Subject: Stepper motor for our small machine axes

Hello,

We build desktop CNC routers and positioning tables, and we need a motor to drive their axes without feedback. Please design a two-phase hybrid stepper motor with a NEMA 23 face and 1.8 degrees a step. We expect to take 200,000 a year. It sells against many similar motors, so a low price matters a great deal.

It must hold 1.26 N m on a bipolar driver at 1.41 A, both phases on. Some customers still run unipolar drivers at 2 A, so we need six loose leads. The drivers regulate current from 24 to 48 V. Lightly loaded rapid moves go up to 1,000 rpm. Belts pull across the shaft with up to 75 N, 20 mm from the mounting face, and 15 N may act along it.

The host has a recess for a pilot of 38.1 ±0.03 mm and four 5 mm holes on a 47.14 mm square, with M4 screws and nuts behind the flange. The pilot stands 1.6 mm high. The shaft is 6.35 mm in diameter and ends 20.6 mm from the mounting face; pulleys are held by a grub screw within 12 mm of the tip.

The face must fit a 57 mm square. Behind it we have 62 mm of length, and 65 mm of width where the leads come out. Please stay below 850 g, as one axis carries the next one's motor.

The motor may stand still at full current all day on a metal bracket, in dry, dusty workshop air at 40 °C. The windings must stay below 130 °C. A 20 N tug on the leads during wiring must not reach their joints.

You have your presses, foundry, machining, grinding, moulding, winding and assembly shops, and the usual suppliers of castings, extrusions, sintered parts, circuit boards, magnets, wire, rubber, springs and standard parts.

Regards,
Purchasing, machine division

---

**What the loads ask for**

1. **Torque and heat set the inside.** The motor must hold 1.26 N m at standstill. Two phases at 2 A in 1.8 ohm half windings lose 2 × 2² × 1.8 = 14.4 W cold. On a bracket, most of it leaves through the steel and the flange.

2. **The belt sets the bearings.** With bearing centres 6.5 and 48.5 mm behind the mounting face, 75 N at 20 mm in front gives 75 × 68.5 / 42 = 122 N at the front bearing and 47 N at the rear one.

**Layout: the stator is the housing**

3. **Bare stack between two bells.** A tube round the stator would be tidy. In a 57 mm square, though, a 2 mm wall leaves 53 mm for the steel. With the same bore and yoke, the winding depth drops from 3.8 to about 2.1 mm. So the painted stack is the outside, 56.4 mm square, and four M3 × 50 screws clamp it between the bells.

4. **Length.** Front bell 11 mm, stack 33 mm and rear bell 12 mm make 56 mm. A 39 mm stack would use up the allowed 62 mm and give more torque, but it adds about 90 g of steel (about 484 g in stator and rotor × 6/33). At this price I take the shorter stack. Its torque margin is thin and stays open: if the motor misses 1.26 N m, stack and cores must grow toward that length.

5. **Screws beside the mounting holes.** The screws stand on a 32 by 50 mm rectangle, with their heads 0.7 mm below the mounting face. That frees the corners, which are recessed behind a 5 mm flange so an M4 nut can turn there.

**Getting 200 steps and the torque**

6. **Teeth.** Fifty rotor teeth times four steps give 200. Eight poles stand 45 degrees apart, which is 6.25 rotor pitches, so neighbouring poles are a quarter pitch out of step and belong to different phases. Each pole has six teeth. Their tips add up to about 5 mm, and the pole body is 7 mm wide, so the body is not the bottleneck.

7. **Rotor.** A 2 mm neodymium ring, magnetised along the axis, lies between two toothed cores of 13 mm. The shaft is non-magnetic 303 stainless steel, because a magnetic one would short the ring.

8. **Half a pitch without a fixture.** The cores must stand 3.6 degrees apart. A fixture could set this for each rotor. Instead, the sheets have a D-hole a quarter pitch off the teeth, and one core is turned over. The shaft's flat is nominally 0.04 mm tight in the hole, as 0.01 mm of play would allow about 0.23 degrees either way.

9. **Winding.** Each pole carries two strands of 28 turns. In series they give 56 × 1.41 = 79 ampere-turns; one strand at 2 A gives 56. The unipolar connection is therefore weaker, at about three quarters of the torque.

**Keeping a 0.06 mm air gap**

10. **Spigots centre the bells.** The screws cannot: 3 mm shanks in 3.4 mm holes let a bell shift by 0.2 mm. Each bearing boss therefore ends in a 35 h6 spigot in the H6 bore. Spigot play (0.016), pocket position (0.010) and bearing play in the pocket (0.015) take 0.041 mm at worst. That leaves 0.019 mm for runout and shaft bending.

11. **Bearings.** The front one must pass a 6.35 mm shaft, which rules out a 6 mm bore. Two shielded 608s (8 × 22 × 7 mm) carry 122 N easily, with a static rating above 1 kN. A wave washer pushes the rotor forward with 30 N, twice the end load, so 15 N cannot shift it.

12. **Shaft strength.** At the step from 6.35 to 8 mm, bending is 75 × 21.5 / 25.1 = 64 MPa. With 25 MPa of torsion this makes about 77 MPa. Doubled for the sharp step it is 154 MPa, below the roughly 240 MPa yield strength. But the belt's bending reverses with every turn, and fatigue isn't shown: the step is drawn without a radius. It needs one, and the reversed 64 MPa must be worked out with that notch.

**Eight wire ends, six leads**

13. **A board instead of splices.** Hand splices would have to be sleeved and tucked round the bearing boss. A ring-shaped board sits on the rear insulator's rim, drops over eight pins and joins them to the leads. Cord ties each phase's three leads to the board ahead of their joints. A nylon cup keeps the joints off the bell, and a rubber guide closes the lead exit.

**How each family is made**

- Bells: A380 die castings with draft, machined at fits, faces and holes. The front bell's second set-up grips corners turned together with the pilot, so pilot and bearing pocket run true.
- Laminations: 0.5 mm electrical steel from progressive dies, interlocked by half-sheared pegs. One end sheet in each stack has holes instead, so the stack ends flat. The stator bore is honed and the rotor ground.
- Shaft: turned, knurled, milled, then ground between centres; reliefs clear the wheel.
- Insulators: one mould for both ends, in PA6-GF30. The cup is moulded in heat-stabilised PA66, the guide in EPDM.
- Board: 1 mm FR4, etched, drilled and plated.
- Bought: bearings, magnet, wire, pins, cord, leads, wave washer, shims and screws.

**Assembly, with the magnet asleep**

1. Interlock the stator stack, paint its outside and hone the bore.
2. Push in the insulators, press in the pins, wind the diagonal poles and then the others, and varnish.
3. Solder and lace the leads to the board, solder the board to the pins, then fit guide and cup.
4. Press the rear core against the shaft's collar, glue on the magnet and press on the front core. The collar is 0.1 mm longer than the magnet, so the ring takes no press force.
5. Grind the rotor, clean it and press on the bearings.
6. Lay a gauged shim and the wave washer in the rear bell, then add stator, rotor and front bell. The free washer holds the front bell 0.86 mm off; its spigot has already entered the bore by then.
7. Tighten the screws crosswise to 0.5 N m, check free turning, magnetise the closed motor and test it.

For service, the four screws open the motor, but the magnetised rotor pulls hard to the bore and picks up steel dust. In practice the motor is replaced whole.

**Check against the brief**

- 1.8 degrees a step: met, 50 × 4 = 200.
- 1.26 N m: to be tested. My estimate is about 1.3 N m, so the margin is small.
- Six leads, both driver types: met.
- 1,000 rpm: to be tested. I estimate 4.6 mH for a half winding. At 833 Hz that is 24 ohm, so 24 V drives about 1 A, back-EMF aside, and about a quarter of that in series; I expect about a tenth of the torque. More turns helped holding torque and cost speed.
- 75 N across and 15 N along: met for the bearings and the shaft's static strength, by items 11 and 12; its fatigue strength is open. That the rotor stays clear of the stator is to be tested: with all fits at their worst, I estimate that 0.055 mm of the 0.06 mm gap is used up.
- NEMA 23 face, shaft and M4 nuts: met. The pilot is 38.1 ±0.03 mm and 1.6 mm high, the 5 mm holes lie on 47.14 mm, and the shaft is 6.35 mm thick and 20.6 mm long. A nut's corners need 4.0 mm round the hole's centre; the recess gives 4.4 mm. The 15 mm flat covers the grub screw, which sits within 12 mm of the tip.
- Envelope: met; 56.4 of 57 mm face, 56 of 62 mm length, 58.4 of 65 mm over the lead guide. The flexible leads fit too if they turn along the motor at once: 58.4 + 4.5 bend radius + 0.7 = 63.6 mm.
- Mass below 850 g: met by estimate, about 700 g.
- Winding below 130 °C: to be tested. Hot copper loses about 20 W; at an assumed 3.9 K/W to air through the bracket, 40 °C becomes about 118 °C.
- Dry, dusty air: to be tested. Bearing shields and close joints keep chips out, but fine dust can pass the shields, and there are no seals against liquid.
- 20 N lead tug: to be tested.
- Low price: not costed. Dies, moulds and needle winding suit 200,000 a year, but the price of a motor must be worked out before release.

Weak spots: the air gap depends on every fit in item 10. At the worst tolerances the core flat has 0.01 mm of play; to remove it, the shaft's flat must be held to ±0.01 mm instead of ±0.02 mm. The two sheets of each core next to the collar lie over a grinding relief and hang on their pegs. The cup's nylon needs a heat-ageing test.

design.py (build123d, millimetres) builds the pieces and their assembly, and ends with product, the parts list, where each made piece names the folder of its shop programs. Its other words: bodies: what moves as one, the first standing still; joins: how the copies of a body hold; joints: a tree, each at 0 in the pose drawn; flexible: thin and springy; cables: drawn only; order: each copy with the way it comes from, and how far; show: about six seconds of the product at work; stands: false if it is held, hung or bolted down; mounted: what a wall, door or bench holds; part_of: the larger machine; in_place: wound, tied or threaded where it sits; yearly: how many are made in a year; spec: the ratings, loads, sizes and flows of such a product; drives: what moves each axis; tools: tool points with their payload; tolerances: datums, sizes and fits that matter, by piece.

FILE: design.py
"""Two-phase hybrid stepper motor, NEMA 23, 56 mm body: 1.8 degrees a step, six leads, 2 A unipolar, 1.26 N m in bipolar series."""
import math

from build123d import *


# Outside
SIDE = 56.4  # NEMA 23 square
LENGTH = 56
FRONT = 11  # front bell
REAR = 12  # rear bell
STACK = LENGTH - FRONT - REAR
RECESS = 19  # from the centre lines to the corner recesses
RECESS_R = 5
EDGE_R = 2
FLANGE = 5
FLANGE_R = 3
GRIP_D = 76.6  # the flange's corners are skimmed with the pilot, and hold the bell while its bearing pocket is bored
MOUNT_PITCH = 47.14  # NEMA 23
MOUNT_D = 5
PILOT_D = 38.1  # NEMA 23
PILOT_H = 1.6
OPENING_D = 10  # round the shaft

# Tie screws, JIS B 1111 M3 x 50; their heads lie 0.7 below the mounting face
TIE_X, TIE_Y = 32, 50
TIE_D, TIE_PITCH, TIE_L = 3, 0.5, 50
TIE_HEAD_D, TIE_HEAD_H = 5.5, 2
TIE_HOLE = 3.4
HEAD_POCKET_W, HEAD_POCKET_H, HEAD_POCKET_R = 7.2, 2.7, 0.5
HEAD_POCKET_DRAFT = 5

# Laminations
SHEET = 0.5
SHEETS = round(STACK / SHEET)
BORE = 35
AIR_GAP = 0.06
POLES = 8
POLE_ANGLE = 360 / POLES
POLE_W = 7  # carries the magnet's flux and the coil's together
POLE_TEETH, POLE_TOOTH_PITCH = 6, 7  # pitch in degrees
SHOE_ANGLE = 18.9  # to each side of a pole
SHOE_BACK = 19.3  # from the axis; the neck behind the two outer teeth is wider than their tips
SLOT_BACK = 25.3  # from the axis
SHOE_R, SLOT_R, SLOT_CORNER_R = 0.5, 1, 1.5
TOOTH_GAP, TOOTH_DEPTH = 1.3, 0.9
ROTOR_D = BORE - 2 * AIR_GAP
ROTOR_TEETH = 50  # 50 teeth x 4 steps = 200 steps of 1.8 degrees
ROTOR_HOLE, ROTOR_FLAT = 10.1, 4.4  # a D-hole, its flat measured from the axis
TOOTH_LEAD = 0.25  # pitches from the flat's normal to the next gap: a core that is turned over stands half a pitch from its twin
CORE_SHEETS = 26
CORE = CORE_SHEETS * SHEET
LOCK_D, LOCK_H, LOCK_TIGHT = 2, 0.25, 0.02  # half-sheared pegs that interlock the sheets
ROTOR_LOCK_R = 11

# Rotor and bearings
MAGNET_D, MAGNET_HOLE, MAGNET_T = 32.5, 12.2, 2
GLUE_LINE = 0.05  # on each face of the magnet, which the press never loads
ROTOR_INSET = 2.25  # from the stack's front end; leaves 0.55 to the front spigot and 0.95 to the rear one, more than the wave washer gives
BEARING_BORE, BEARING_D, BEARING_W = 8, 22, 7  # 608
INNER_RING_D, SHIELD_D = 12.5, 13
BALL_D, BALL_CIRCLE, BALL_PLAY = 3.97, 15.2, 0.02
WAVE_D, WAVE_HOLE, WAVE_T, WAVE_H = 21.6, 17.8, 0.3, 1.2  # 2.06 high when free, 30 N as fitted
SHIM_D, SHIM_HOLE, SHIM_T = 21, 15, 0.5  # DIN 988, picked by gauge from 0.1 to 1 to set the wave washer's height
BEARING_GAP = 1  # from the stack's end to the bearing

# Shaft; its sizes along the axis count from the mounting face
OUTPUT_D, OUTPUT_L = 6.35, 20.6  # NEMA 23
FLAT_ACROSS, FLAT_L = 5.85, 15  # on the underside
JOURNAL_D = BEARING_BORE + 0.005  # k5
BODY_D = 10  # leads the cores onto their seats; its ends are the bearings' shoulders
SEAT_TIGHT = 0.04  # a side, on the round and on the flat alike
SEAT_D, SEAT_TAPER = ROTOR_HOLE + 2 * SEAT_TIGHT, 0.5  # ground over the crests of the knurl that holds the cores, and its lead-in
SEAT_FLAT = ROTOR_FLAT + SEAT_TIGHT  # clocks both cores without play
SEAT_FLAT_BAND, ROTOR_FLAT_BAND = 0.02, 0.03  # plus or minus, from the axis
RAMP_L, RAMP_H = 2, 0.2  # at each end of the flat; turns a core into line before its seat grips it
COLLAR_D, COLLAR_L = 12, MAGNET_T + 2 * GLUE_LINE  # stops both cores and centres the magnet
GROOVE_W, GROOVE_H = 1, 0.2  # reliefs for the grinding wheel, at the collar and the shoulders
SHAFT_STEP, SHAFT_END = -1.5, -54
SHOULDER_FRONT, SHOULDER_REAR = BEARING_GAP - FRONT, -FRONT - STACK - BEARING_GAP
SEAT_FRONT = -FRONT - ROTOR_INSET
COLLAR_FRONT = SEAT_FRONT - CORE
COLLAR_REAR = COLLAR_FRONT - COLLAR_L
SEAT_REAR = COLLAR_REAR - CORE
SHAFT_CHAMFER = 0.4
CENTRE_D, CENTRE_ANGLE = 2.5, 60
CENTRE_DEPTH = CENTRE_D / 2 / math.tan(math.radians(CENTRE_ANGLE / 2))

# Inside of the bells; heights count from the face that meets the stator
DRAFT_OUT, DRAFT_IN = 1.5, 3  # of the casting dies
CAST_R, BACK_EDGE_R = 0.8, 0.5
FRONT_ROOM, FRONT_ROOM_H = 26, 7.5  # octagon round the coil heads, axis to flat
REAR_ROOM, REAR_ROOM_H = 26.5, 10
ROOM_R = 3
BOSS_D = 35.8
SPIGOT_D, SPIGOT_H, SPIGOT_RELIEF = BORE - 0.01, 1.7, 0.3  # h6, centres the bell in the stator's bore, H6, and has entered it before the wave washer bears
POCKET_D = BEARING_D + 0.01  # H7
FRONT_POCKET = BEARING_GAP + BEARING_W
REAR_POCKET = FRONT_POCKET + WAVE_H + SHIM_T
RELIEF_D, RELIEF_H = 17, 0.5  # clears the inner ring
LEAD_IN = 0.3  # of bores and spigots; also breaks the flange's edge
NOTCH_W = 11.2  # for the lead guide, at the stator

# Fits that centre the rotor and mate with the host, under and over the drawn size
SPIGOT_BAND, SPIGOT_TRUE = [-0.006, 0.01], 0.02  # 35 h6, and the zone of its axis about the pocket's
POCKET_BAND = [-0.01, 0.011]  # 22 H7
JOURNAL_BAND = [-0.004, 0.002]  # 8 k5
OUTPUT_BAND, PILOT_BAND = [-0.012, 0], [-0.03, 0.03]  # NEMA 23

# Insulators and coils; heights count from the stack's end
LINER, LINER_PLAY = 0.9, 0.05  # an even wall, as thin as glass-filled nylon fills with safety, and its play at the stack's end
LINER_L, LINER_R = STACK / 2 - 0.3, 0.4  # the two insulators' tips stay apart in a stack that is a sheet short
DRAFT_PLASTIC = 0.5
LINED = LINER_PLAY + LINER  # from the steel to the winding room
LINER_LEAN = 0.15  # of both its faces toward its tip, by their draft
RIM_H, RIM_T = 5.8, 0.95  # carries the terminal board
HORN_W, HORN_H, HORN_R = 12.8, 5.2, 2  # keeps the coil out of the bore
POST_AT, POST_D, POST_H = 25.9, 2.5, 4.3
RIM_TOP_W = 15  # of each side; above the posts the rim is cut away, for the needle to wrap their pins
PIN_D, PIN_L, PIN_SUNK, PIN_TIGHT = 0.8, 6, 2.5, 0.05
COIL_IN = SHOE_BACK + LINED + LINER_LEAN
COIL_OUT = SLOT_BACK - LINED - LINER_LEAN
COIL_HOLE = POLE_W + 2 * (LINED + LINER_LEAN)
COIL_BUILD, COIL_HEAD, COIL_R = 3.9, 3.6, 0.8  # beside the pole at the slot's back, and over its ends; the wire fills 54% of either section
NEEDLE_LANE = 1.7  # stays free between two coils
COIL_TOP = LINER + COIL_HEAD
TURNS, COPPER_D, WIRE_D = 28, 0.375, 0.41  # of each of two strands; bare and enamelled
PHASE_POLES = {"A": (270, 180, 90, 0), "B": (135, 225, 315, 405)}  # in the order of winding, senses alternating
CROSSOVER_R = {"A": 22.1, "B": 23.2}
WIRE_STEP = POLE_ANGLE / 10  # between the points of a strand's end

# Terminal board, cup and lead guide
BOARD_FLAT, BOARD_HOLE, BOARD_T, BOARD_R = 25.2, 37.6, 1, 1
PIN_HOLE, LEAD_HOLE, LACING_HOLE = 1, 0.9, 0.8
LEAD_D = 1.4  # 22 AWG, UL 3265, 125 C
LEAD_BEND_AT, LEAD_BEND_R = 26.9, 4.5  # where the leads turn onto the board, and the tightest of their bends
LANES = [math.hypot(LEAD_BEND_AT, 2.5 * LEAD_D + LEAD_BEND_R) - LEAD_BEND_R - k * LEAD_D for k in (2, 1, 0)]  # radii of a phase's leads and tracks: finish, centre tap, start
LEAD_PAD_ANGLES = (73, 67.5, 62)  # from the guide, over a gap between two coils
LEAD_H = RIM_H + BOARD_T + LEAD_D / 2
LACING_D, LACING_ANGLE = 0.5, 30  # ties a phase's three leads down to the board, between the guide and their joints
LACING_SPAN = 3 * LEAD_D + LACING_D
CUP_FLAT, CUP_HOLE, CUP_H, CUP_WALL = 26.1, 37.2, 4.5, 0.7
CUP_R, CUP_EDGE_R = 2.4, 1
CUP_PLAY = 0.5  # to the bell's floor, so that the bell seats on the stator alone
CUP_AT = REAR_ROOM_H - CUP_PLAY - CUP_H
CUP_FOOT = RIM_H + BOARD_T - CUP_AT  # from its rim to the end of its inner wall
GUIDE_W, GUIDE_H, GUIDE_PROUD = 12.5, 11, 2
GUIDE_BACK = 25.3  # from the axis
GUIDE_LIP_W, GUIDE_LIP_H = 15, 9.2  # lies against the inside of the bell's wall, up past the leads
GUIDE_R = 0.8
GUIDE_SLOT_W, GUIDE_SLOT_H = 6 * LEAD_D + 0.6, LEAD_D - 0.2  # as moulded; the leads stretch it
GUIDE_SQUEEZE = 0.3  # the neck is this much wider than its notch but no taller, so the stator sits flat on the bell
CUP_NOTCH_W = GUIDE_LIP_W + 1

LEAD_RUN = {
    "A": [(-38, 53, 31), (-48, 55, 30), (-58, 54, 30), (-68, 55, 29), (-74, 62, 26), (-70, 70, 22), (-62, 70, 19), (-58, 63, 19), (-61, 55, 20), (-67, 48, 18),
          (-66, 38, 14), (-59, 32, 8), (-55, 24, 4), (-57, 14, 2), (-59, 5, 7), (-58, 6, 16), (-54, 16, 18), (-50, 32, 16), (-47, 46, 14)],
    "B": [(-38, 51, 28), (-47, 51, 33), (-58, 52, 35), (-67, 58, 33), (-70, 68, 27), (-66, 75, 20), (-62, 72, 12), (-63, 62, 10), (-62, 51, 12), (-58, 38, 13),
          (-59, 24, 11), (-62, 11, 6), (-64, 1, 5), (-65, -5, 13), (-63, 1, 21), (-57, 16, 22), (-51, 31, 21), (-45, 45, 22), (-42, 58, 22)],
}
RED_END = [(-59, 16, 23), (-55, 28, 26), (-49, 39, 32), (-46, 50, 39), (-45, 57, 40)]
LEAD_COLOURS = {"A": ("#1c1c1c", "#e6d23c", "#2f8f55"), "B": ("#2b48a8", "#f2f2f2", "#d8343c")}  # finish, centre tap, start


def polar(radius, angle):
    return radius * math.cos(math.radians(angle)), radius * math.sin(math.radians(angle))


def turned(point, angle):
    """A point (x, y, ...) turned about the axis."""
    c, s = polar(1, angle)
    return (point[0] * c - point[1] * s, point[0] * s + point[1] * c, *point[2:])


def across_slot(half):
    """Corners (x, y, radius) beside the pole on +x, followed by their mirror images beside the next pole."""
    return half + [turned((x, -y, r), POLE_ANGLE) for x, y, r in reversed(half)]


def slot_corner(flat, radius):
    return flat, flat * math.tan(math.radians(POLE_ANGLE / 2)), radius


def outline_corners(grow=0):
    side, recess = SIDE / 2 + grow, RECESS + grow
    corner = [(side, recess, EDGE_R + grow), (recess, recess, RECESS_R - grow), (recess, side, EDGE_R + grow)]
    return [turned(p, a) for a in range(0, 360, 90) for p in corner]


def slot_corners():
    shoe = (SHOE_BACK, SHOE_BACK * math.tan(math.radians(SHOE_ANGLE)), SHOE_R)
    mouth = (*polar(BORE / 2 - 1, SHOE_ANGLE), 0)
    corners = across_slot([mouth, shoe, (SHOE_BACK, POLE_W / 2, SLOT_R), (SLOT_BACK, POLE_W / 2, SLOT_R)])
    return corners[:4] + [slot_corner(SLOT_BACK, SLOT_CORNER_R)] + corners[4:]


def liner_corners(inset, radius):
    """A face of the liner, inset from the steel, from the edge of one horn round the slot to the edge of the next."""
    shoe, side, back = SHOE_BACK + inset, POLE_W / 2 + inset, SLOT_BACK - inset
    corners = across_slot([(shoe, HORN_W / 2, 0), (shoe, side, radius), (back, side, radius)])
    return corners[:3] + [slot_corner(back, SLOT_CORNER_R)] + corners[3:]


def rounded_polygon(corners, plane=Plane.XY):
    with BuildSketch(plane) as shape:
        Polygon(*[c[:2] for c in corners], align=None)
        for x, y, radius in corners:
            if radius:
                fillet(shape.vertices().sort_by_distance((x, y, 0))[0], radius)
    return shape.sketch


def octagon(flat, radius, plane=Plane.XY):
    with BuildSketch(plane) as shape:
        RegularPolygon(flat, POLES, major_radius=False, rotation=POLE_ANGLE / 2)
        if radius:
            fillet(shape.vertices(), radius)
    return shape.sketch


def facing_down(height):
    return Plane((0, 0, height), x_dir=(1, 0, 0), z_dir=(0, 0, -1))


TIES = [(i * TIE_X / 2, k * TIE_Y / 2) for i in (-1, 1) for k in (-1, 1)]
MOUNTS = [(i * MOUNT_PITCH / 2, k * MOUNT_PITCH / 2) for i in (-1, 1) for k in (-1, 1)]
STATOR_LOCKS = [(y, x) for x, y in TIES]
ROTOR_LOCKS = [polar(ROTOR_LOCK_R, a) for a in range(0, 360, 90)]
POLE_ANGLES = [k * POLE_ANGLE for k in range(POLES)]
STATOR_GAPS = [a + (k - POLE_TEETH / 2) * POLE_TOOTH_PITCH for a in POLE_ANGLES for k in range(1, POLE_TEETH)]
ROTOR_GAPS = [(k + TOOTH_LEAD) * 360 / ROTOR_TEETH - 90 for k in range(ROTOR_TEETH)]
STATOR_GAP_ROOT = BORE / 2 + TOOTH_DEPTH - TOOTH_GAP / 2  # centre of a gap's round root
ROTOR_GAP_ROOT = ROTOR_D / 2 - TOOTH_DEPTH + TOOTH_GAP / 2
POSTS = [polar(POST_AT, a + POLE_ANGLE / 2) for a in POLE_ANGLES]
PHASE_SIDE = {"A": -1, "B": 1}
PIN_ANGLES = [(k + 0.5) * POLE_ANGLE for k in range(4)]  # from the guide: starts of strands 1 and 2, then their finishes


def on_board(phase, radius, angle):
    """A place on that phase's half of the terminal board, at an angle from the lead guide."""
    return polar(radius, 180 - PHASE_SIDE[phase] * angle)


LEAD_PADS = {p: [on_board(p, r, a) for r, a in zip(LANES, LEAD_PAD_ANGLES)] for p in PHASE_SIDE}
PIN_PADS = {p: [on_board(p, POST_AT, a) for a in PIN_ANGLES] for p in PHASE_SIDE}
LACING_HOLES = [on_board(p, LANES[1] + k * LACING_SPAN / 2, LACING_ANGLE) for p in PHASE_SIDE for k in (-1, 1)]


def stator_sketch():
    with BuildSketch() as sheet:
        add(rounded_polygon(outline_corners()))
        Circle(BORE / 2, mode=Mode.SUBTRACT)
        with PolarLocations(0, POLES):  # winding slots
            add(rounded_polygon(slot_corners()), mode=Mode.SUBTRACT)
        with Locations([Rot(0, 0, a) * Pos(STATOR_GAP_ROOT - 1, 0) for a in STATOR_GAPS]):  # gaps between the teeth
            SlotCenterToCenter(2, TOOTH_GAP, mode=Mode.SUBTRACT)
        with Locations(TIES):
            Circle(TIE_HOLE / 2, mode=Mode.SUBTRACT)
    return sheet.sketch


def rotor_sketch():
    with BuildSketch() as sheet:
        Circle(ROTOR_D / 2)
        with Locations([Rot(0, 0, a) * Pos(ROTOR_GAP_ROOT + 1, 0) for a in ROTOR_GAPS]):  # gaps between the teeth
            SlotCenterToCenter(2, TOOTH_GAP, mode=Mode.SUBTRACT)
        with BuildSketch(mode=Mode.SUBTRACT):  # D-hole
            Circle(ROTOR_HOLE / 2)
            split(bisect_by=Plane.XZ.offset(ROTOR_FLAT), keep=Keep.BOTTOM)
    return sheet.sketch


def discs(places, diameter, height=0):
    with BuildSketch(Plane.XY.offset(height)) as shape:
        with Locations(places):
            Circle(diameter / 2)
    return shape.sketch


def make_stator_lamination():
    with BuildPart() as sheet:
        extrude(stator_sketch(), amount=SHEET)
        extrude(discs(STATOR_LOCKS, LOCK_D), amount=LOCK_H, mode=Mode.SUBTRACT)  # pits
        extrude(discs(STATOR_LOCKS, LOCK_D + LOCK_TIGHT, SHEET), amount=LOCK_H)  # pegs
    return sheet.part


def make_stator_end_lamination():
    with BuildPart() as sheet:
        extrude(stator_sketch(), amount=SHEET)
        extrude(discs(STATOR_LOCKS, LOCK_D), amount=SHEET, mode=Mode.SUBTRACT)  # takes the last pegs, so the stack ends flat
    return sheet.part


def make_rotor_lamination():
    with BuildPart() as sheet:
        extrude(rotor_sketch(), amount=SHEET)
        extrude(discs(ROTOR_LOCKS, LOCK_D), amount=LOCK_H, mode=Mode.SUBTRACT)  # pits
        extrude(discs(ROTOR_LOCKS, LOCK_D + LOCK_TIGHT, SHEET), amount=LOCK_H)  # pegs
    return sheet.part


def make_rotor_end_lamination():
    with BuildPart() as sheet:
        extrude(rotor_sketch(), amount=SHEET)
        extrude(discs(ROTOR_LOCKS, LOCK_D), amount=SHEET, mode=Mode.SUBTRACT)  # takes the last pegs, so the core ends flat
    return sheet.part


def half_section(points):
    """A section (radius, z) to revolve about the axis."""
    with BuildSketch(Plane.XZ) as section:
        Polygon(*points, align=None)
    return section.sketch


def boss_radius(z):
    return BOSS_D / 2 + flare(z, DRAFT_IN)


def boss_section(floor):
    """A bell's bearing boss, with the spigot that enters the stator's bore."""
    spigot = SPIGOT_D / 2
    return half_section([(0, -SPIGOT_H), (spigot - LEAD_IN, -SPIGOT_H), (spigot, LEAD_IN - SPIGOT_H), (spigot, SPIGOT_RELIEF),
                         (boss_radius(SPIGOT_RELIEF), SPIGOT_RELIEF), (boss_radius(floor), floor), (0, floor)])


def pocket_section(floor):
    pocket = POCKET_D / 2
    return half_section([(0, -SPIGOT_H), (pocket + LEAD_IN, -SPIGOT_H), (pocket, LEAD_IN - SPIGOT_H), (pocket, floor), (0, floor)])


def room_floor_edges(part, floor):
    return part.faces().filter_by(Plane.XY).filter_by_position(Axis.Z, floor - 0.01, floor + 0.01).edges()


def flare(height, draft):
    return height * math.tan(math.radians(draft))


def head_pockets(stock=0):
    """Pockets for the tie screws' heads, open to the flange's edge."""
    with BuildPart() as pockets:
        with BuildSketch(facing_down(FRONT + stock)):
            with GridLocations(TIE_X, TIE_Y + HEAD_POCKET_W, 2, 2):
                SlotCenterToCenter(HEAD_POCKET_W, HEAD_POCKET_W + 2 * flare(stock, HEAD_POCKET_DRAFT), rotation=90)
        extrude(amount=HEAD_POCKET_H + stock, taper=HEAD_POCKET_DRAFT)
        fillet(pockets.edges().group_by(Axis.Z)[0], HEAD_POCKET_R)
    return pockets.part


def notch_sketch(stock=0):
    with BuildSketch(Plane.XY.offset(-stock)) as notch:
        with Locations((-SIDE / 2, 0)):
            Rectangle(8, NOTCH_W + 2 * flare(stock, DRAFT_IN))
    return notch.sketch


def make_front_bell():
    with BuildPart() as bell:
        with BuildSketch(facing_down(FRONT)):  # flange
            RectangleRounded(SIDE, SIDE, FLANGE_R)
        extrude(amount=FLANGE, taper=DRAFT_OUT)
        extrude(rounded_polygon(outline_corners(), facing_down(FRONT)), amount=FRONT, taper=DRAFT_OUT)
        chamfer(bell.edges().group_by(Axis.Z)[-1], LEAD_IN)
        extrude(discs([(0, 0)], GRIP_D), amount=FRONT, mode=Mode.INTERSECT)
        extrude(octagon(FRONT_ROOM, ROOM_R), amount=FRONT_ROOM_H, taper=DRAFT_IN, mode=Mode.SUBTRACT)
        revolve(boss_section(FRONT_ROOM_H), Axis.Z)
        fillet(room_floor_edges(bell, FRONT_ROOM_H), CAST_R)
        with BuildSketch(Plane.XY.offset(FRONT)):  # pilot
            Circle(PILOT_D / 2)
        extrude(amount=PILOT_H)
        revolve(pocket_section(FRONT_POCKET), Axis.Z, mode=Mode.SUBTRACT)
        extrude(discs([(0, 0)], RELIEF_D, FRONT_POCKET), amount=RELIEF_H, mode=Mode.SUBTRACT)
        with Locations((0, 0, FRONT + PILOT_H)):
            Hole(OPENING_D / 2)
        chamfer(bell.edges().group_by(Axis.Z)[-1], LEAD_IN)
        add(head_pockets(), mode=Mode.SUBTRACT)
        with Locations([(x, y, FRONT - HEAD_POCKET_H) for x, y in TIES]):
            CounterSinkHole(TIE_HOLE / 2, TIE_HOLE / 2 + LEAD_IN, counter_sink_angle=90)
        with Locations([(x, y, FRONT) for x, y in MOUNTS]):
            CounterSinkHole(MOUNT_D / 2, MOUNT_D / 2 + LEAD_IN, counter_sink_angle=90)
    return bell.part


def make_rear_bell():
    with BuildPart() as bell:
        extrude(rounded_polygon(outline_corners()), amount=REAR, taper=DRAFT_OUT)
        fillet(bell.edges().group_by(Axis.Z)[-1], BACK_EDGE_R)
        extrude(octagon(REAR_ROOM, ROOM_R), amount=REAR_ROOM_H, taper=DRAFT_IN, mode=Mode.SUBTRACT)
        revolve(boss_section(REAR_ROOM_H), Axis.Z)
        fillet(room_floor_edges(bell, REAR_ROOM_H), CAST_R)
        extrude(notch_sketch(), amount=REAR_ROOM_H, taper=DRAFT_IN, mode=Mode.SUBTRACT)
        revolve(pocket_section(REAR_POCKET), Axis.Z, mode=Mode.SUBTRACT)
        with Locations((0, 0, REAR)):
            Hole(OPENING_D / 2)
        with Locations(facing_down(0)), Locations(TIES):  # M3
            CounterSinkHole(TIE_D / 2, TIE_D / 2 + LEAD_IN, counter_sink_angle=90)
    return bell.part


def shaft_half(collar, seat_end, shoulder, way):
    """The shaft's outline (radius, z) from a face of the collar, over a core's seat, to the start of a journal."""
    journal, body, seat = JOURNAL_D / 2, BODY_D / 2, SEAT_D / 2
    return [(COLLAR_D / 2, collar), (seat - GROOVE_H, collar), (seat - GROOVE_H, collar + way * GROOVE_W), (seat, collar + way * GROOVE_W),
            (seat, seat_end), (body, seat_end + way * SEAT_TAPER), (body, shoulder - way * LEAD_IN), (body - LEAD_IN / 2, shoulder),
            (journal - GROOVE_H, shoulder), (journal - GROOVE_H, shoulder + way * GROOVE_W), (journal, shoulder + way * GROOVE_W)]


def make_shaft():
    output, journal, c = OUTPUT_D / 2, JOURNAL_D / 2, SHAFT_CHAMFER
    with BuildPart() as shaft:
        revolve(half_section([
            (0, OUTPUT_L - CENTRE_DEPTH), (CENTRE_D / 2, OUTPUT_L), (output - c, OUTPUT_L), (output, OUTPUT_L - c), (output, SHAFT_STEP),
            (journal - c, SHAFT_STEP), (journal, SHAFT_STEP - c),
            *reversed(shaft_half(COLLAR_FRONT, SEAT_FRONT, SHOULDER_FRONT, 1)), *shaft_half(COLLAR_REAR, SEAT_REAR, SHOULDER_REAR, -1),
            (journal, SHAFT_END + c), (journal - c, SHAFT_END), (CENTRE_D / 2, SHAFT_END), (0, SHAFT_END + CENTRE_DEPTH)]), Axis.Z)
        with Locations((0, output - FLAT_ACROSS, OUTPUT_L)):  # output flat
            Box(OUTPUT_D, OUTPUT_D, FLAT_L, align=(Align.CENTER, Align.MAX, Align.MAX), mode=Mode.SUBTRACT)
        with BuildSketch(Plane.YZ):  # one flat along both seats, with a ramp at each end
            Polygon((RAMP_H - SEAT_FLAT, SHOULDER_FRONT), (-COLLAR_D, SHOULDER_FRONT), (-COLLAR_D, SHOULDER_REAR), (RAMP_H - SEAT_FLAT, SHOULDER_REAR),
                    (-SEAT_FLAT, SHOULDER_REAR + RAMP_L), (-SEAT_FLAT, SHOULDER_FRONT - RAMP_L), align=None)
        extrude(amount=COLLAR_D / 2, both=True, mode=Mode.SUBTRACT)
    return shaft.part


def ring(outside, inside):
    with BuildSketch() as shape:
        Circle(outside / 2)
        Circle(inside / 2, mode=Mode.SUBTRACT)
    return shape.sketch


def winding_room():
    """The inside of one slot's liner, open toward the bore; the post runs on down its corner as a rib."""
    mouth = across_slot([(SHOE_BACK - 1, HORN_W / 2, 0)])
    with BuildPart() as room:
        extrude(rounded_polygon([mouth[0], *liner_corners(LINED, LINER_R), mouth[1]], facing_down(0)), amount=LINER_L, taper=DRAFT_PLASTIC)
        with Locations(facing_down(0)), Locations(POSTS[0]):
            Cone(POST_D / 2, POST_D / 2 + flare(LINER_L, DRAFT_PLASTIC), LINER_L, align=(Align.CENTER, Align.CENTER, Align.MIN), mode=Mode.SUBTRACT)
    return room.part


def make_insulator():
    shoe, back = SHOE_BACK + LINED, SLOT_BACK - LINED
    with BuildPart() as horn:
        with BuildSketch():
            with Locations((shoe - RIM_T / 2, 0)):
                Rectangle(RIM_T, HORN_W)
        extrude(amount=HORN_H, taper=DRAFT_PLASTIC)
        fillet(horn.edges().group_by(Axis.Z)[-1].filter_by(Axis.X), HORN_R)
    with BuildPart() as saddle:  # carries the coil over the pole's end
        with Locations(((shoe + back) / 2, 0, LINER / 2)):
            Box(back - shoe + RIM_T, POLE_W + 2 * LINED, LINER)
        fillet(saddle.edges().group_by(Axis.Z)[-1].filter_by(Axis.X), COIL_R)
    with BuildPart() as liner:  # lines one slot to the middle of the stack
        extrude(rounded_polygon(liner_corners(LINER_PLAY, SLOT_R), facing_down(0)), amount=LINER_L, taper=DRAFT_PLASTIC)
        add(winding_room(), mode=Mode.SUBTRACT)
    with BuildPart() as insulator:
        extrude(octagon(back + RIM_T, SLOT_CORNER_R), amount=RIM_H, taper=DRAFT_PLASTIC)  # rim
        extrude(octagon(back + flare(RIM_H, DRAFT_PLASTIC), 0, facing_down(RIM_H)), amount=RIM_H, taper=DRAFT_PLASTIC, mode=Mode.SUBTRACT)
        extrude(discs(POSTS, POST_D), amount=POST_H, taper=DRAFT_PLASTIC)
        with Locations([(x, y, POST_H) for x, y in POSTS]):  # for the terminal pins
            Hole((PIN_D - PIN_TIGHT) / 2, PIN_SUNK)
        with BuildSketch(facing_down(RIM_H)):  # room to wrap them
            with PolarLocations(0, POLES):
                add(rounded_polygon(across_slot([(back - 1, RIM_TOP_W / 2, 0), (back + 3, RIM_TOP_W / 2, 0)])))
        extrude(amount=RIM_H - POST_H, taper=DRAFT_IN, mode=Mode.SUBTRACT)
        with PolarLocations(0, POLES):
            add(saddle.part)
            add(horn.part)
            add(liner.part)
    return insulator.part


def make_terminal_board():
    with BuildPart() as board:
        extrude(octagon(BOARD_FLAT, BOARD_R), amount=BOARD_T)
        with Locations((0, 0, BOARD_T)):
            Hole(BOARD_HOLE / 2)
        extrude(discs(POSTS, PIN_HOLE), amount=BOARD_T, mode=Mode.SUBTRACT)
        extrude(discs(LEAD_PADS["A"] + LEAD_PADS["B"], LEAD_HOLE), amount=BOARD_T, mode=Mode.SUBTRACT)
        extrude(discs(LACING_HOLES, LACING_HOLE), amount=BOARD_T, mode=Mode.SUBTRACT)
    return board.part


def make_terminal_pin():
    with BuildPart() as pin:
        Cylinder(PIN_D / 2, PIN_L, align=(Align.CENTER, Align.CENTER, Align.MIN))
        chamfer(pin.edges().filter_by(GeomType.CIRCLE), LEAD_IN / 2)
    return pin.part


def make_lacing():
    """A loop through two holes of the terminal board, whose underside is z = 0, and over three leads."""
    # Its knot, under the board, is left out
    bundle = BOARD_T + LEAD_D
    with BuildPart() as lacing:
        with BuildSketch(Plane.XZ, mode=Mode.PRIVATE) as loop:
            with Locations((0, bundle / 2)):
                RectangleRounded(LACING_SPAN, bundle + LACING_D, LACING_D)
        path = loop.sketch.wire()
        with BuildSketch(Plane(path.position_at(0), z_dir=path.tangent_at(0))):
            Circle(LACING_D / 2)
        sweep(path=path)
    return lacing.part


def make_insulating_cup():
    """Its rim lies on z = 0 and its floor above; the short inner wall stands on the terminal board."""
    hole, foot, lean = CUP_HOLE / 2, CUP_FOOT, flare(CUP_H - CUP_FOOT, DRAFT_IN)
    with BuildPart() as cup:
        extrude(octagon(CUP_FLAT, CUP_R), amount=CUP_H, taper=DRAFT_IN)  # follows the bell's wall
        revolve(half_section([(0, foot), (hole, foot), (hole + lean, CUP_H), (0, CUP_H)]), Axis.Z, mode=Mode.SUBTRACT)
        fillet(cup.edges().group_by(Axis.Z)[-1], CUP_EDGE_R)
        with BuildPart(mode=Mode.SUBTRACT) as hollow:
            extrude(octagon(CUP_FLAT - CUP_WALL, CUP_R - CUP_WALL), amount=CUP_H - CUP_WALL, taper=DRAFT_IN)
            revolve(half_section([(0, foot), (hole + CUP_WALL, foot), (hole + CUP_WALL + lean, CUP_H), (0, CUP_H)]), Axis.Z, mode=Mode.SUBTRACT)
            fillet(hollow.edges().group_by(Axis.Z)[-1], CUP_EDGE_R - CUP_WALL)
        extrude(cup_notch_sketch(), amount=CUP_H, taper=DRAFT_IN, mode=Mode.SUBTRACT)
    return cup.part


def cup_notch_sketch():
    with BuildSketch() as notch:
        with Locations((-CUP_FLAT, 0)):
            Rectangle(3, CUP_NOTCH_W)
    return notch.sketch


def lead_slot(plane):
    with BuildSketch(plane) as slot:
        with Locations((0, LEAD_H)):
            SlotOverall(GUIDE_SLOT_W, GUIDE_SLOT_H)
    return slot.sketch


def make_lead_guide():
    """x = 0 is the motor's side, z = 0 the stator's end."""
    wall, inside = SIDE / 2 - REAR_ROOM, SIDE / 2 - GUIDE_BACK
    with BuildPart() as guide:
        with BuildSketch(Plane.YZ):  # outer flange
            with Locations((0, GUIDE_H / 2)):
                RectangleRounded(GUIDE_W, GUIDE_H, GUIDE_R)
        extrude(amount=-GUIDE_PROUD)
        fillet(guide.edges().group_by(Axis.X)[0], GUIDE_R / 2)
        with BuildSketch(Plane.YZ):  # neck in the notch
            Trapezoid(NOTCH_W + GUIDE_SQUEEZE, REAR_ROOM_H, 90 - DRAFT_IN, align=(Align.CENTER, Align.MIN))
        extrude(amount=inside)
        with BuildSketch(Plane.XZ):  # lip behind the wall
            Polygon((wall, 0), (inside, 0), (inside, GUIDE_LIP_H), (wall + flare(GUIDE_LIP_H, DRAFT_IN), GUIDE_LIP_H), align=None)
        extrude(amount=GUIDE_LIP_W / 2, both=True)
        extrude(lead_slot(Plane.YZ), amount=inside, both=True, mode=Mode.SUBTRACT)
    return guide.part


def make_coil():
    # The turns are drawn as one body of their overall size
    apex = NEEDLE_LANE / 2 / math.sin(math.radians(POLE_ANGLE / 2))
    with BuildPart() as coil:
        with BuildSketch(Plane.YZ.offset(COIL_IN)):
            RectangleRounded(COIL_HOLE + 2 * COIL_BUILD, STACK + 2 * COIL_TOP, COIL_R + COIL_HEAD)
            RectangleRounded(COIL_HOLE, STACK + 2 * LINER, COIL_R, mode=Mode.SUBTRACT)
        extrude(amount=COIL_OUT - COIL_IN)
        with BuildSketch():  # fewer layers toward the bore, where the slot narrows
            half = (COIL_OUT - apex) * math.tan(math.radians(POLE_ANGLE / 2))
            Polygon((apex, 0), (COIL_OUT, -half), (COIL_OUT, half), align=None)
        extrude(amount=STACK, both=True, mode=Mode.INTERSECT)
        fillet([edge for face in coil.faces().filter_by(Axis.X) for edge in face.inner_wires()[0].edges()], LINER_R)
    return coil.part


def make_magnet():
    with BuildPart() as magnet:
        extrude(ring(MAGNET_D, MAGNET_HOLE), amount=MAGNET_T)
        chamfer(magnet.edges().filter_by(GeomType.CIRCLE), LEAD_IN)
    return magnet.part


def make_bearing_inner_ring():
    with BuildPart() as inner:
        extrude(ring(INNER_RING_D, BEARING_BORE), amount=BEARING_W)
        with Locations((0, 0, BEARING_W / 2)):  # raceway
            Torus(BALL_CIRCLE / 2, BALL_D / 2 + BALL_PLAY, mode=Mode.SUBTRACT)
    return inner.part


def make_bearing_outer_ring():
    with BuildPart() as outer:
        extrude(ring(BEARING_D, SHIELD_D), amount=BEARING_W)
        chamfer(outer.edges().filter_by(GeomType.CIRCLE).group_by(SortBy.RADIUS)[-1], LEAD_IN)
        with Locations((0, 0, BEARING_W / 2)):  # balls, cage and shields are one with this ring
            Torus(BALL_CIRCLE / 2, BALL_D / 2)
    return outer.part


def wave_edge(radius):
    rise = (WAVE_H - WAVE_T) / 2
    return Edge.make_spline([(*polar(radius, a), rise + rise * math.cos(math.radians(3 * a))) for a in range(0, 360, 10)], periodic=True)


def make_wave_washer():
    with BuildPart() as washer:
        extrude(Face.make_surface_from_curves(wave_edge(WAVE_HOLE / 2), wave_edge(WAVE_D / 2)), amount=WAVE_T, dir=(0, 0, 1))
    return washer.part


def make_shim():
    with BuildPart() as shim:
        extrude(ring(SHIM_D, SHIM_HOLE), amount=SHIM_T)
    return shim.part


def make_tie_screw():
    head, shank = TIE_HEAD_D / 2, TIE_D / 2
    with BuildPart() as screw:
        with BuildSketch(Plane.XZ):
            with BuildLine():
                Polyline((1.6, TIE_HEAD_H), (0, TIE_HEAD_H), (0, -TIE_L), (shank - 0.35, -TIE_L), (shank, 0.35 - TIE_L), (shank, 0), (head, 0), (head, 0.7))
                TangentArc((head, 0.7), (1.6, TIE_HEAD_H), tangent=(0, 1))
            make_face()
        revolve(axis=Axis.Z)
        for plane in (Plane.XZ, Plane.YZ):  # cross recess
            with BuildSketch(plane):
                Polygon((-1.5, TIE_HEAD_H), (-0.5, 0.5), (0.5, 0.5), (1.5, TIE_HEAD_H), align=None)
            extrude(amount=0.35, both=True, mode=Mode.SUBTRACT)
    return screw.part

# The motor lies on its side, with the mounting face on y = 0 and the shaft toward -y.
MOTOR = Location((0, 0, SIDE / 2), (90, 0, 0))
AT_FRONT = MOTOR * Pos(0, 0, -FRONT)  # on the stack's front end, z outward
AT_REAR = MOTOR * Pos(0, 0, -FRONT - STACK) * Rot(180, 0, 0)  # on its rear end, z outward
IN_STACK = MOTOR * Pos(0, 0, -FRONT - STACK)
CORES = [MOTOR * Pos(0, 0, SEAT_REAR), MOTOR * Pos(0, 0, SEAT_FRONT) * Rot(0, 180, 0)]  # each with its end lamination against the collar
ENDS = [AT_FRONT, AT_REAR]

if __name__ == "__main__":
    stator_lamination, rotor_lamination, rotor_end_lamination = make_stator_lamination(), make_rotor_lamination(), make_rotor_end_lamination()
    insulator, coil, terminal_pin, lacing, tie_screw = make_insulator(), make_coil(), make_terminal_pin(), make_lacing(), make_tie_screw()
    bearing_inner, bearing_outer = make_bearing_inner_ring(), make_bearing_outer_ring()
    assembly = Compound(children=[
        AT_FRONT * make_front_bell(),  # Front bell-1
        AT_REAR * make_rear_bell(),  # Rear bell-1
        *[IN_STACK * Pos(0, 0, k * SHEET) * stator_lamination for k in range(SHEETS - 1)],  # Stator lamination
        IN_STACK * Pos(0, 0, STACK - SHEET) * make_stator_end_lamination(),  # Stator end lamination-1
        *[end * insulator for end in ENDS],  # Insulator
        *[IN_STACK * Rot(0, 0, a) * Pos(0, 0, STACK / 2) * coil for a in POLE_ANGLES],  # Coil
        *[AT_REAR * Pos(x, y, POST_H - PIN_SUNK) * terminal_pin for x, y in POSTS],  # Terminal pin
        AT_REAR * Pos(0, 0, RIM_H) * make_terminal_board(),  # Terminal board-1
        *[AT_REAR * Rot(0, 0, 180 - side * LACING_ANGLE) * Pos(LANES[1], 0, RIM_H) * lacing for side in PHASE_SIDE.values()],  # Lacing
        AT_REAR * Pos(0, 0, CUP_AT) * make_insulating_cup(),  # Insulating cup-1
        AT_REAR * Pos(-SIDE / 2, 0, 0) * make_lead_guide(),  # Lead guide-1
        MOTOR * make_shaft(),  # Shaft-1
        *[core * Pos(0, 0, k * SHEET) * rotor_lamination for core in CORES for k in range(CORE_SHEETS - 1)],  # Rotor lamination
        *[core * Pos(0, 0, CORE - SHEET) * rotor_end_lamination for core in CORES],  # Rotor end lamination
        CORES[0] * Pos(0, 0, CORE + GLUE_LINE) * make_magnet(),  # Magnet-1
        *[end * Pos(0, 0, BEARING_GAP) * bearing_inner for end in ENDS],  # Bearing inner ring
        *[end * Pos(0, 0, BEARING_GAP) * bearing_outer for end in ENDS],  # Bearing outer ring
        AT_REAR * Pos(0, 0, BEARING_GAP + BEARING_W) * make_wave_washer(),  # Wave washer-1
        AT_REAR * Pos(0, 0, REAR_POCKET - SHIM_T) * make_shim(),  # Shim-1
        *[MOTOR * Pos(x, y, -HEAD_POCKET_H) * tie_screw for x, y in TIES],  # Tie screw
    ])


def spot(place, x, y, z):
    return (place * Pos(x, y, z)).position


def stops_along(edge, count):
    return [(edge.position_at(k / count), edge.tangent_at(k / count)) for k in range(count + 1)]


def stops_through(points):
    """Heading at each point from the one before it to the one after."""
    return [(p, (points[min(k + 1, len(points) - 1)] - points[max(k - 1, 0)]).normalized()) for k, p in enumerate(points)]


def cable(diameter, finish, stops):
    return {"d": diameter, "finish": finish, "through": [["frame", [round(v, 3) for v in p], [round(v, 3) for v in way]] for p, way in stops]}


def lead(phase, lane):
    """From its pad round the board, under the lacing, out through the guide, and on beside the other two leads of its phase."""
    side, row = PHASE_SIDE[phase], (lane + 0.5) * LEAD_D
    radius = LEAD_BEND_R + (2 - lane) * LEAD_D
    centre = Vector(-LEAD_BEND_AT, side * (row + radius), LEAD_H)
    turn = math.degrees(math.atan2(row + radius, LEAD_BEND_AT))  # from the guide to where the lane and the bend meet
    along = AT_REAR * Edge.make_three_point_arc(*[(*on_board(phase, LANES[lane], a), LEAD_H) for a in (LEAD_PAD_ANGLES[lane], LACING_ANGLE, turn)])
    bend = AT_REAR * Edge.make_three_point_arc(*[centre + Vector(polar(radius, -side * a)) for a in (turn, (turn + 90) / 2, 90)])
    inside = stops_along(along, 4) + stops_along(bend, 3)[1:]
    mouth = spot(AT_REAR, -SIDE / 2 - GUIDE_PROUD, side * 1.5 * LEAD_D, LEAD_H)
    run = LEAD_RUN[phase][:-len(RED_END) + 1] + RED_END if (phase, lane) == ("B", 2) else LEAD_RUN[phase]
    middle = Edge.make_spline([mouth, *run], tangents=[(-1, 0, 0), (Vector(run[-1]) - Vector(run[-2])).normalized()], scale=False)
    across, points = Vector(0, 0, -side), []
    for k, (place, way) in enumerate(stops_along(middle, round(middle.length / 4))):
        across = (across - way * across.dot(way)).normalized()
        gathered = min(k / 5, 1)  # the flat row closes up into a bundle of three
        u, v = (lane - 1) * LEAD_D * (1 - gathered / 2), LEAD_D * gathered * (0.6 if lane == 1 else -0.3)
        points.append(place + across * u + way.cross(across) * v)
    return cable(LEAD_D, LEAD_COLOURS[phase][lane] + " plastic", [*inside, (points[0], Vector(-1, 0, 0)), *stops_through(points)[1:]])


def wire_end(phase, pin):
    """A strand's end, from the head of its phase's first or last coil, along the rim, to the pin that it is wrapped round."""
    # The three wraps and their solder are left out
    pole = PHASE_SIDE[phase] * (180 - PHASE_POLES[phase][0 if pin < 2 else -1]) % 360  # from the guide
    way, flat = math.copysign(1, PIN_ANGLES[pin] - pole), COIL_OUT - WIRE_D * (1 if pin % 2 else 2)
    angles = [pole + way * k * WIRE_STEP for k in range(1, round(abs(PIN_ANGLES[pin] - pole) / WIRE_STEP) - 1)]
    points = [on_board(phase, flat / math.cos(math.radians(min(a % POLE_ANGLE, -a % POLE_ANGLE, 4 * WIRE_STEP))), a) for a in angles]
    points.append(on_board(phase, POST_AT - (PIN_D + WIRE_D) / 2, PIN_ANGLES[pin]))
    return cable(WIRE_D, "copper", stops_through([spot(AT_REAR, *p, COIL_TOP + WIRE_D / 2) for p in points]))


def crossover(phase, strand, start, end):
    """A strand on its way from one pole to the next of its phase, over the front coil heads."""
    radius = CROSSOVER_R[phase] + strand * WIRE_D
    arc = Edge.make_three_point_arc(*[spot(AT_FRONT, *polar(radius, -a), COIL_TOP + WIRE_D / 2) for a in (start, (start + end) / 2, end)])
    return cable(WIRE_D, "copper", stops_along(arc, 3))


def fit(diameter, z, size):
    """The band of a round face about the piece's axis."""
    return {"at": [0, 0, z], "d": diameter, "size": size}


def copies(name, first, last):
    return [f"{name}-{k}" for k in range(first, last + 1)]


def put(names, way, travel):
    return [{"put": [name], "from": way, "travel": travel} for name in names]


AHEAD, BEHIND = [0, -1, 0], [0, 1, 0]
STATOR_SHEETS = copies("Stator lamination", 1, SHEETS - 1) + ["Stator end lamination-1"]
CORE_SHEETS_OF = [copies("Rotor lamination", k * (CORE_SHEETS - 1) + 1, (k + 1) * (CORE_SHEETS - 1)) + [f"Rotor end lamination-{k + 1}"] for k in (0, 1)]
ROTOR_SHEETS = CORE_SHEETS_OF[0] + CORE_SHEETS_OF[1]
COILS, PINS, LACINGS = copies("Coil", 1, POLES), copies("Terminal pin", 1, POLES), copies("Lacing", 1, 2)
STEEL = "electrical steel M400-50A"
BELL_FITS = [fit(SPIGOT_D, -SPIGOT_H / 2, SPIGOT_BAND) | {"position": SPIGOT_TRUE}, fit(POCKET_D, FRONT_POCKET / 2, POCKET_BAND)]
TIP = [0, -OUTPUT_L, SIDE / 2]
TORQUE, SIDE_LOAD, END_LOAD = 1.26, 75, 15  # N m holding, both whole windings at 1.41 A; N across the shaft, 20 mm from the flange; N along it

product = {
    "name": "NEMA 23 hybrid stepper motor",
    "yearly": 200000,
    "pieces": {
        "Front bell": {"folder": "front_bell", "material": "aluminium A380", "finish": "aluminium"},
        "Rear bell": {"folder": "rear_bell", "material": "aluminium A380", "finish": "aluminium",
                      "threads": [{"male": False, "d": TIE_D, "pitch": TIE_PITCH, "from": [x, y, 0], "to": [x, y, REAR]} for x, y in TIES]},
        "Stator lamination": {"folder": "stator_lamination", "material": STEEL, "finish": "#2a2c33 paint"},  # only the stack's outside is painted
        "Stator end lamination": {"folder": "stator_end_lamination", "material": STEEL, "finish": "#2a2c33 paint"},
        "Rotor lamination": {"folder": "rotor_lamination", "material": STEEL, "finish": "steel"},
        "Rotor end lamination": {"folder": "rotor_end_lamination", "material": STEEL, "finish": "steel"},
        "Shaft": {"folder": "shaft", "material": "stainless steel 303", "finish": "ground steel"},
        "Insulator": {"folder": "insulator", "material": "PA6-GF30", "finish": "white plastic"},
        "Terminal board": {"folder": "terminal_board", "material": "FR4", "finish": "green"},
        "Insulating cup": {"folder": "insulating_cup", "material": "PA6", "finish": "#e4e6e0 plastic"},  # PA6 stands for heat-stabilised PA66
        "Lead guide": {"folder": "lead_guide", "material": "rubber EPDM", "finish": "black rubber"},
        # Only the wire is bought: a needle winds each phase's four coils in one run, and varnish is trickled in to bond them to the liners
        "Coil": {"bought": f"enamelled copper winding wire {COPPER_D} mm, class F, 2 x 2.75 m wound on the pole as 2 x {TURNS} turns, 0.9 V 2 A", "material": "copper", "finish": "copper", "grams": 5.5},
        "Terminal pin": {"bought": "knurled solder pin 0.8 x 6, tinned brass", "material": "brass", "finish": "tin", "grams": 0.025},
        "Lacing": {"bought": "braided polyester lacing cord 0.5 mm, 100 N", "material": "polyester cord", "finish": "white fabric", "grams": 0.01},
        "Magnet": {"bought": "ring magnet 32.5 x 12.2 x 2, magnetised along, neodymium N42SH", "material": "neodymium magnet", "finish": "nickel", "grams": 10.6},  # magnetised in the closed motor
        "Bearing inner ring": {"bought": "BEARING 608", "grams": 3.5},
        "Bearing outer ring": {"bought": "BEARING 608", "grams": 8.5},
        "Wave washer": {"bought": "wave spring washer for bearing 608, 21.6 x 17.8 x 0.3, 30 N", "material": "spring steel", "finish": "bright steel", "grams": 0.277, "flexible": True},
        "Shim": {"bought": "shim ring 15 x 21 x 0.5, steel, DIN 988", "material": "steel", "finish": "bright steel", "grams": 0.66},
        "Tie screw": {"bought": "pan head screw M3 x 50, cross recess, JIS B 1111, class 4.8, with locking patch", "material": "steel", "finish": "zinc steel", "grams": 2.5,  # 0.5 N m
                      "threads": [{"male": True, "d": TIE_D, "pitch": TIE_PITCH, "from": [0, 0, 0], "to": [0, 0, -TIE_L]}]},
    },
    "tolerances": {
        "Front bell": {"features": [*BELL_FITS, fit(PILOT_D, FRONT + PILOT_H / 2, PILOT_BAND)]},
        "Rear bell": {"features": BELL_FITS},
        "Shaft": {"features": [{"at": [0, -SEAT_FLAT, SEAT_FRONT - CORE / 2], "place": SEAT_FLAT_BAND}, fit(OUTPUT_D, 0, OUTPUT_BAND),
                               *[fit(JOURNAL_D, z, JOURNAL_BAND) for z in (SHOULDER_FRONT + BEARING_W / 2, SHOULDER_REAR - BEARING_W / 2)]]},
        **{name: {"features": [fit(BORE, SHEET / 2, "H6")]} for name in ("Stator lamination", "Stator end lamination")},
        **{name: {"features": [{"at": [0, -ROTOR_FLAT, SHEET / 2], "place": ROTOR_FLAT_BAND}]} for name in ("Rotor lamination", "Rotor end lamination")},
    },
    "bodies": {"frame": ["Front bell-1"], "rotor": ["Shaft-1", "Magnet-1", *ROTOR_SHEETS, *copies("Bearing inner ring", 1, 2)]},
    "joins": [
        *[[a, b, "press"] for sheets in (STATOR_SHEETS, *CORE_SHEETS_OF) for a, b in zip(sheets, sheets[1:])],
        *[["Shaft-1", name, "press"] for sheets in CORE_SHEETS_OF for name in sheets[:-round(GROOVE_W / SHEET)]],  # the last lie over the reliefs, and hang on their pegs
        *[["Shaft-1", name, "press"] for name in copies("Bearing inner ring", 1, 2)],
        *[["Magnet-1", sheets[-1], "glue"] for sheets in CORE_SHEETS_OF],
        *[[name, f"Insulator-{k}", "tie"] for name in COILS for k in (1, 2)],  # wound tight over both
        *[[name, "Insulator-2", "press"] for name in PINS],
        *[[name, "Terminal board-1", "solder"] for name in PINS],
        *[[name, "Terminal board-1", "tie"] for name in LACINGS],
        ["Insulating cup-1", "Terminal board-1", "glue"],
    ],
    "joints": [{"name": "shaft", "type": "hinge", "on": "frame", "moves": "rotor", "at": [0, 0, SIDE / 2], "axis": AHEAD}],
    "drives": [{"joint": "shaft", "by": ["Coil-1", "Magnet-1"], "rated": TORQUE, "peak": TORQUE, "speed": 6000, "brake": False}],
    "tools": [{"on": "Shaft-1", "at": TIP, "payload_kg": round(SIDE_LOAD / 9.81, 1)}],  # a bare motor has no payload: this is its rated side load
    # Supply: the host's chopper driver, 24 to 48 V; its stop button cuts that driver.
    # Bipolar series, taps open: 1.41 A (5.1 V) in each whole winding gives the rated torque. Unipolar: 2 A (3.6 V) in a half winding gives three quarters of it.
    # Phase A: green lead, strand 1 round the four upright and level poles, yellow centre tap, strand 2 round the same poles, black lead; 1.8 ohm a half.
    # Phase B: red lead, strand 1 round the four diagonal poles, white centre tap, strand 2 round the same poles, blue lead; 1.8 ohm a half.
    # There is no brake, encoder, sensor or fan.
    "cables": [
        *[lead(phase, lane) for phase in PHASE_POLES for lane in range(3)],
        *[wire_end(phase, pin) for phase in PHASE_POLES for pin in range(4)],
        *[crossover(phase, strand, a, b) for phase, poles in PHASE_POLES.items() for a, b in zip(poles, poles[1:]) for strand in (0, 1)],
    ],
    "order": [
        {"group": "harness", "steps": [{"put": ["Terminal board-1"]}, {"put": LACINGS, "in_place": "tied"}]},  # the six leads are soldered in first
        {"group": "stator", "steps": [
            {"put": STATOR_SHEETS[:1]},
            *put(STATOR_SHEETS[1:], AHEAD, 2),
            *put(["Insulator-1"], AHEAD, 20),
            *put(["Insulator-2"], BEHIND, 20),
            {"put": PINS, "from": BEHIND, "travel": 10},
            {"put": COILS, "in_place": "wound"},  # the diagonal poles first; each strand begins and ends on a pin
            *put(["@harness", "Lead guide-1", "Insulating cup-1"], BEHIND, 15)]},  # the guide is threaded on the leads
        *[{"group": name, "steps": [{"put": sheets[:1]}, *put(sheets[1:], way, 2)]} for name, sheets, way in zip(("rear core", "front core"), CORE_SHEETS_OF, (AHEAD, BEHIND))],
        {"group": "rotor", "steps": [
            {"put": ["Shaft-1"]},
            *put(["@rear core"], BEHIND, 30),
            *put(["Magnet-1", "@front core"], AHEAD, 55),  # the cores are ground on the shaft before the bearings go on
            {"put": ["Bearing inner ring-1", "Bearing outer ring-1"], "from": AHEAD, "travel": 35},
            {"put": ["Bearing inner ring-2", "Bearing outer ring-2"], "from": BEHIND, "travel": 15}]},
        {"put": ["Rear bell-1"]},
        *put(["Shim-1", "Wave washer-1", "@stator"], AHEAD, 15),
        *put(["@rotor"], AHEAD, 55),
        *put(["Front bell-1"], AHEAD, 35),
        {"put": copies("Tie screw", 1, 4), "from": AHEAD, "travel": 55},
    ],
    "show": [{"move": {"shaft": 90}, "seconds": 1}, {"move": {"shaft": 180}, "seconds": 1}, {"move": {"shaft": 900}, "seconds": 2, "steady": True}, {"move": {"shaft": 0}, "seconds": 2}],
    "stands": False, "mounted": ["Front bell-1"], "part_of": "axis of a CNC machine",  # in use it is bolted on by its flange
    "spec": {
        "size": [None, LENGTH + OUTPUT_L, SIDE], "mates": [["Front bell-1", "NEMA 23"]],
        "volts": 3.6, "watts": 14.4,  # the drop over a half winding, four coils in series, and the loss of both phases; the driver sets the current
        "grams": 700,
        "loads": [{"on": "Shaft-1", "newtons": SIDE_LOAD, "way": [0, 0, -1], "at": [0, -20, SIDE / 2]}, {"on": "Shaft-1", "newtons": END_LOAD, "way": BEHIND, "at": TIP}, {"joint": "shaft", "newton_metres": TORQUE}],
    },
}
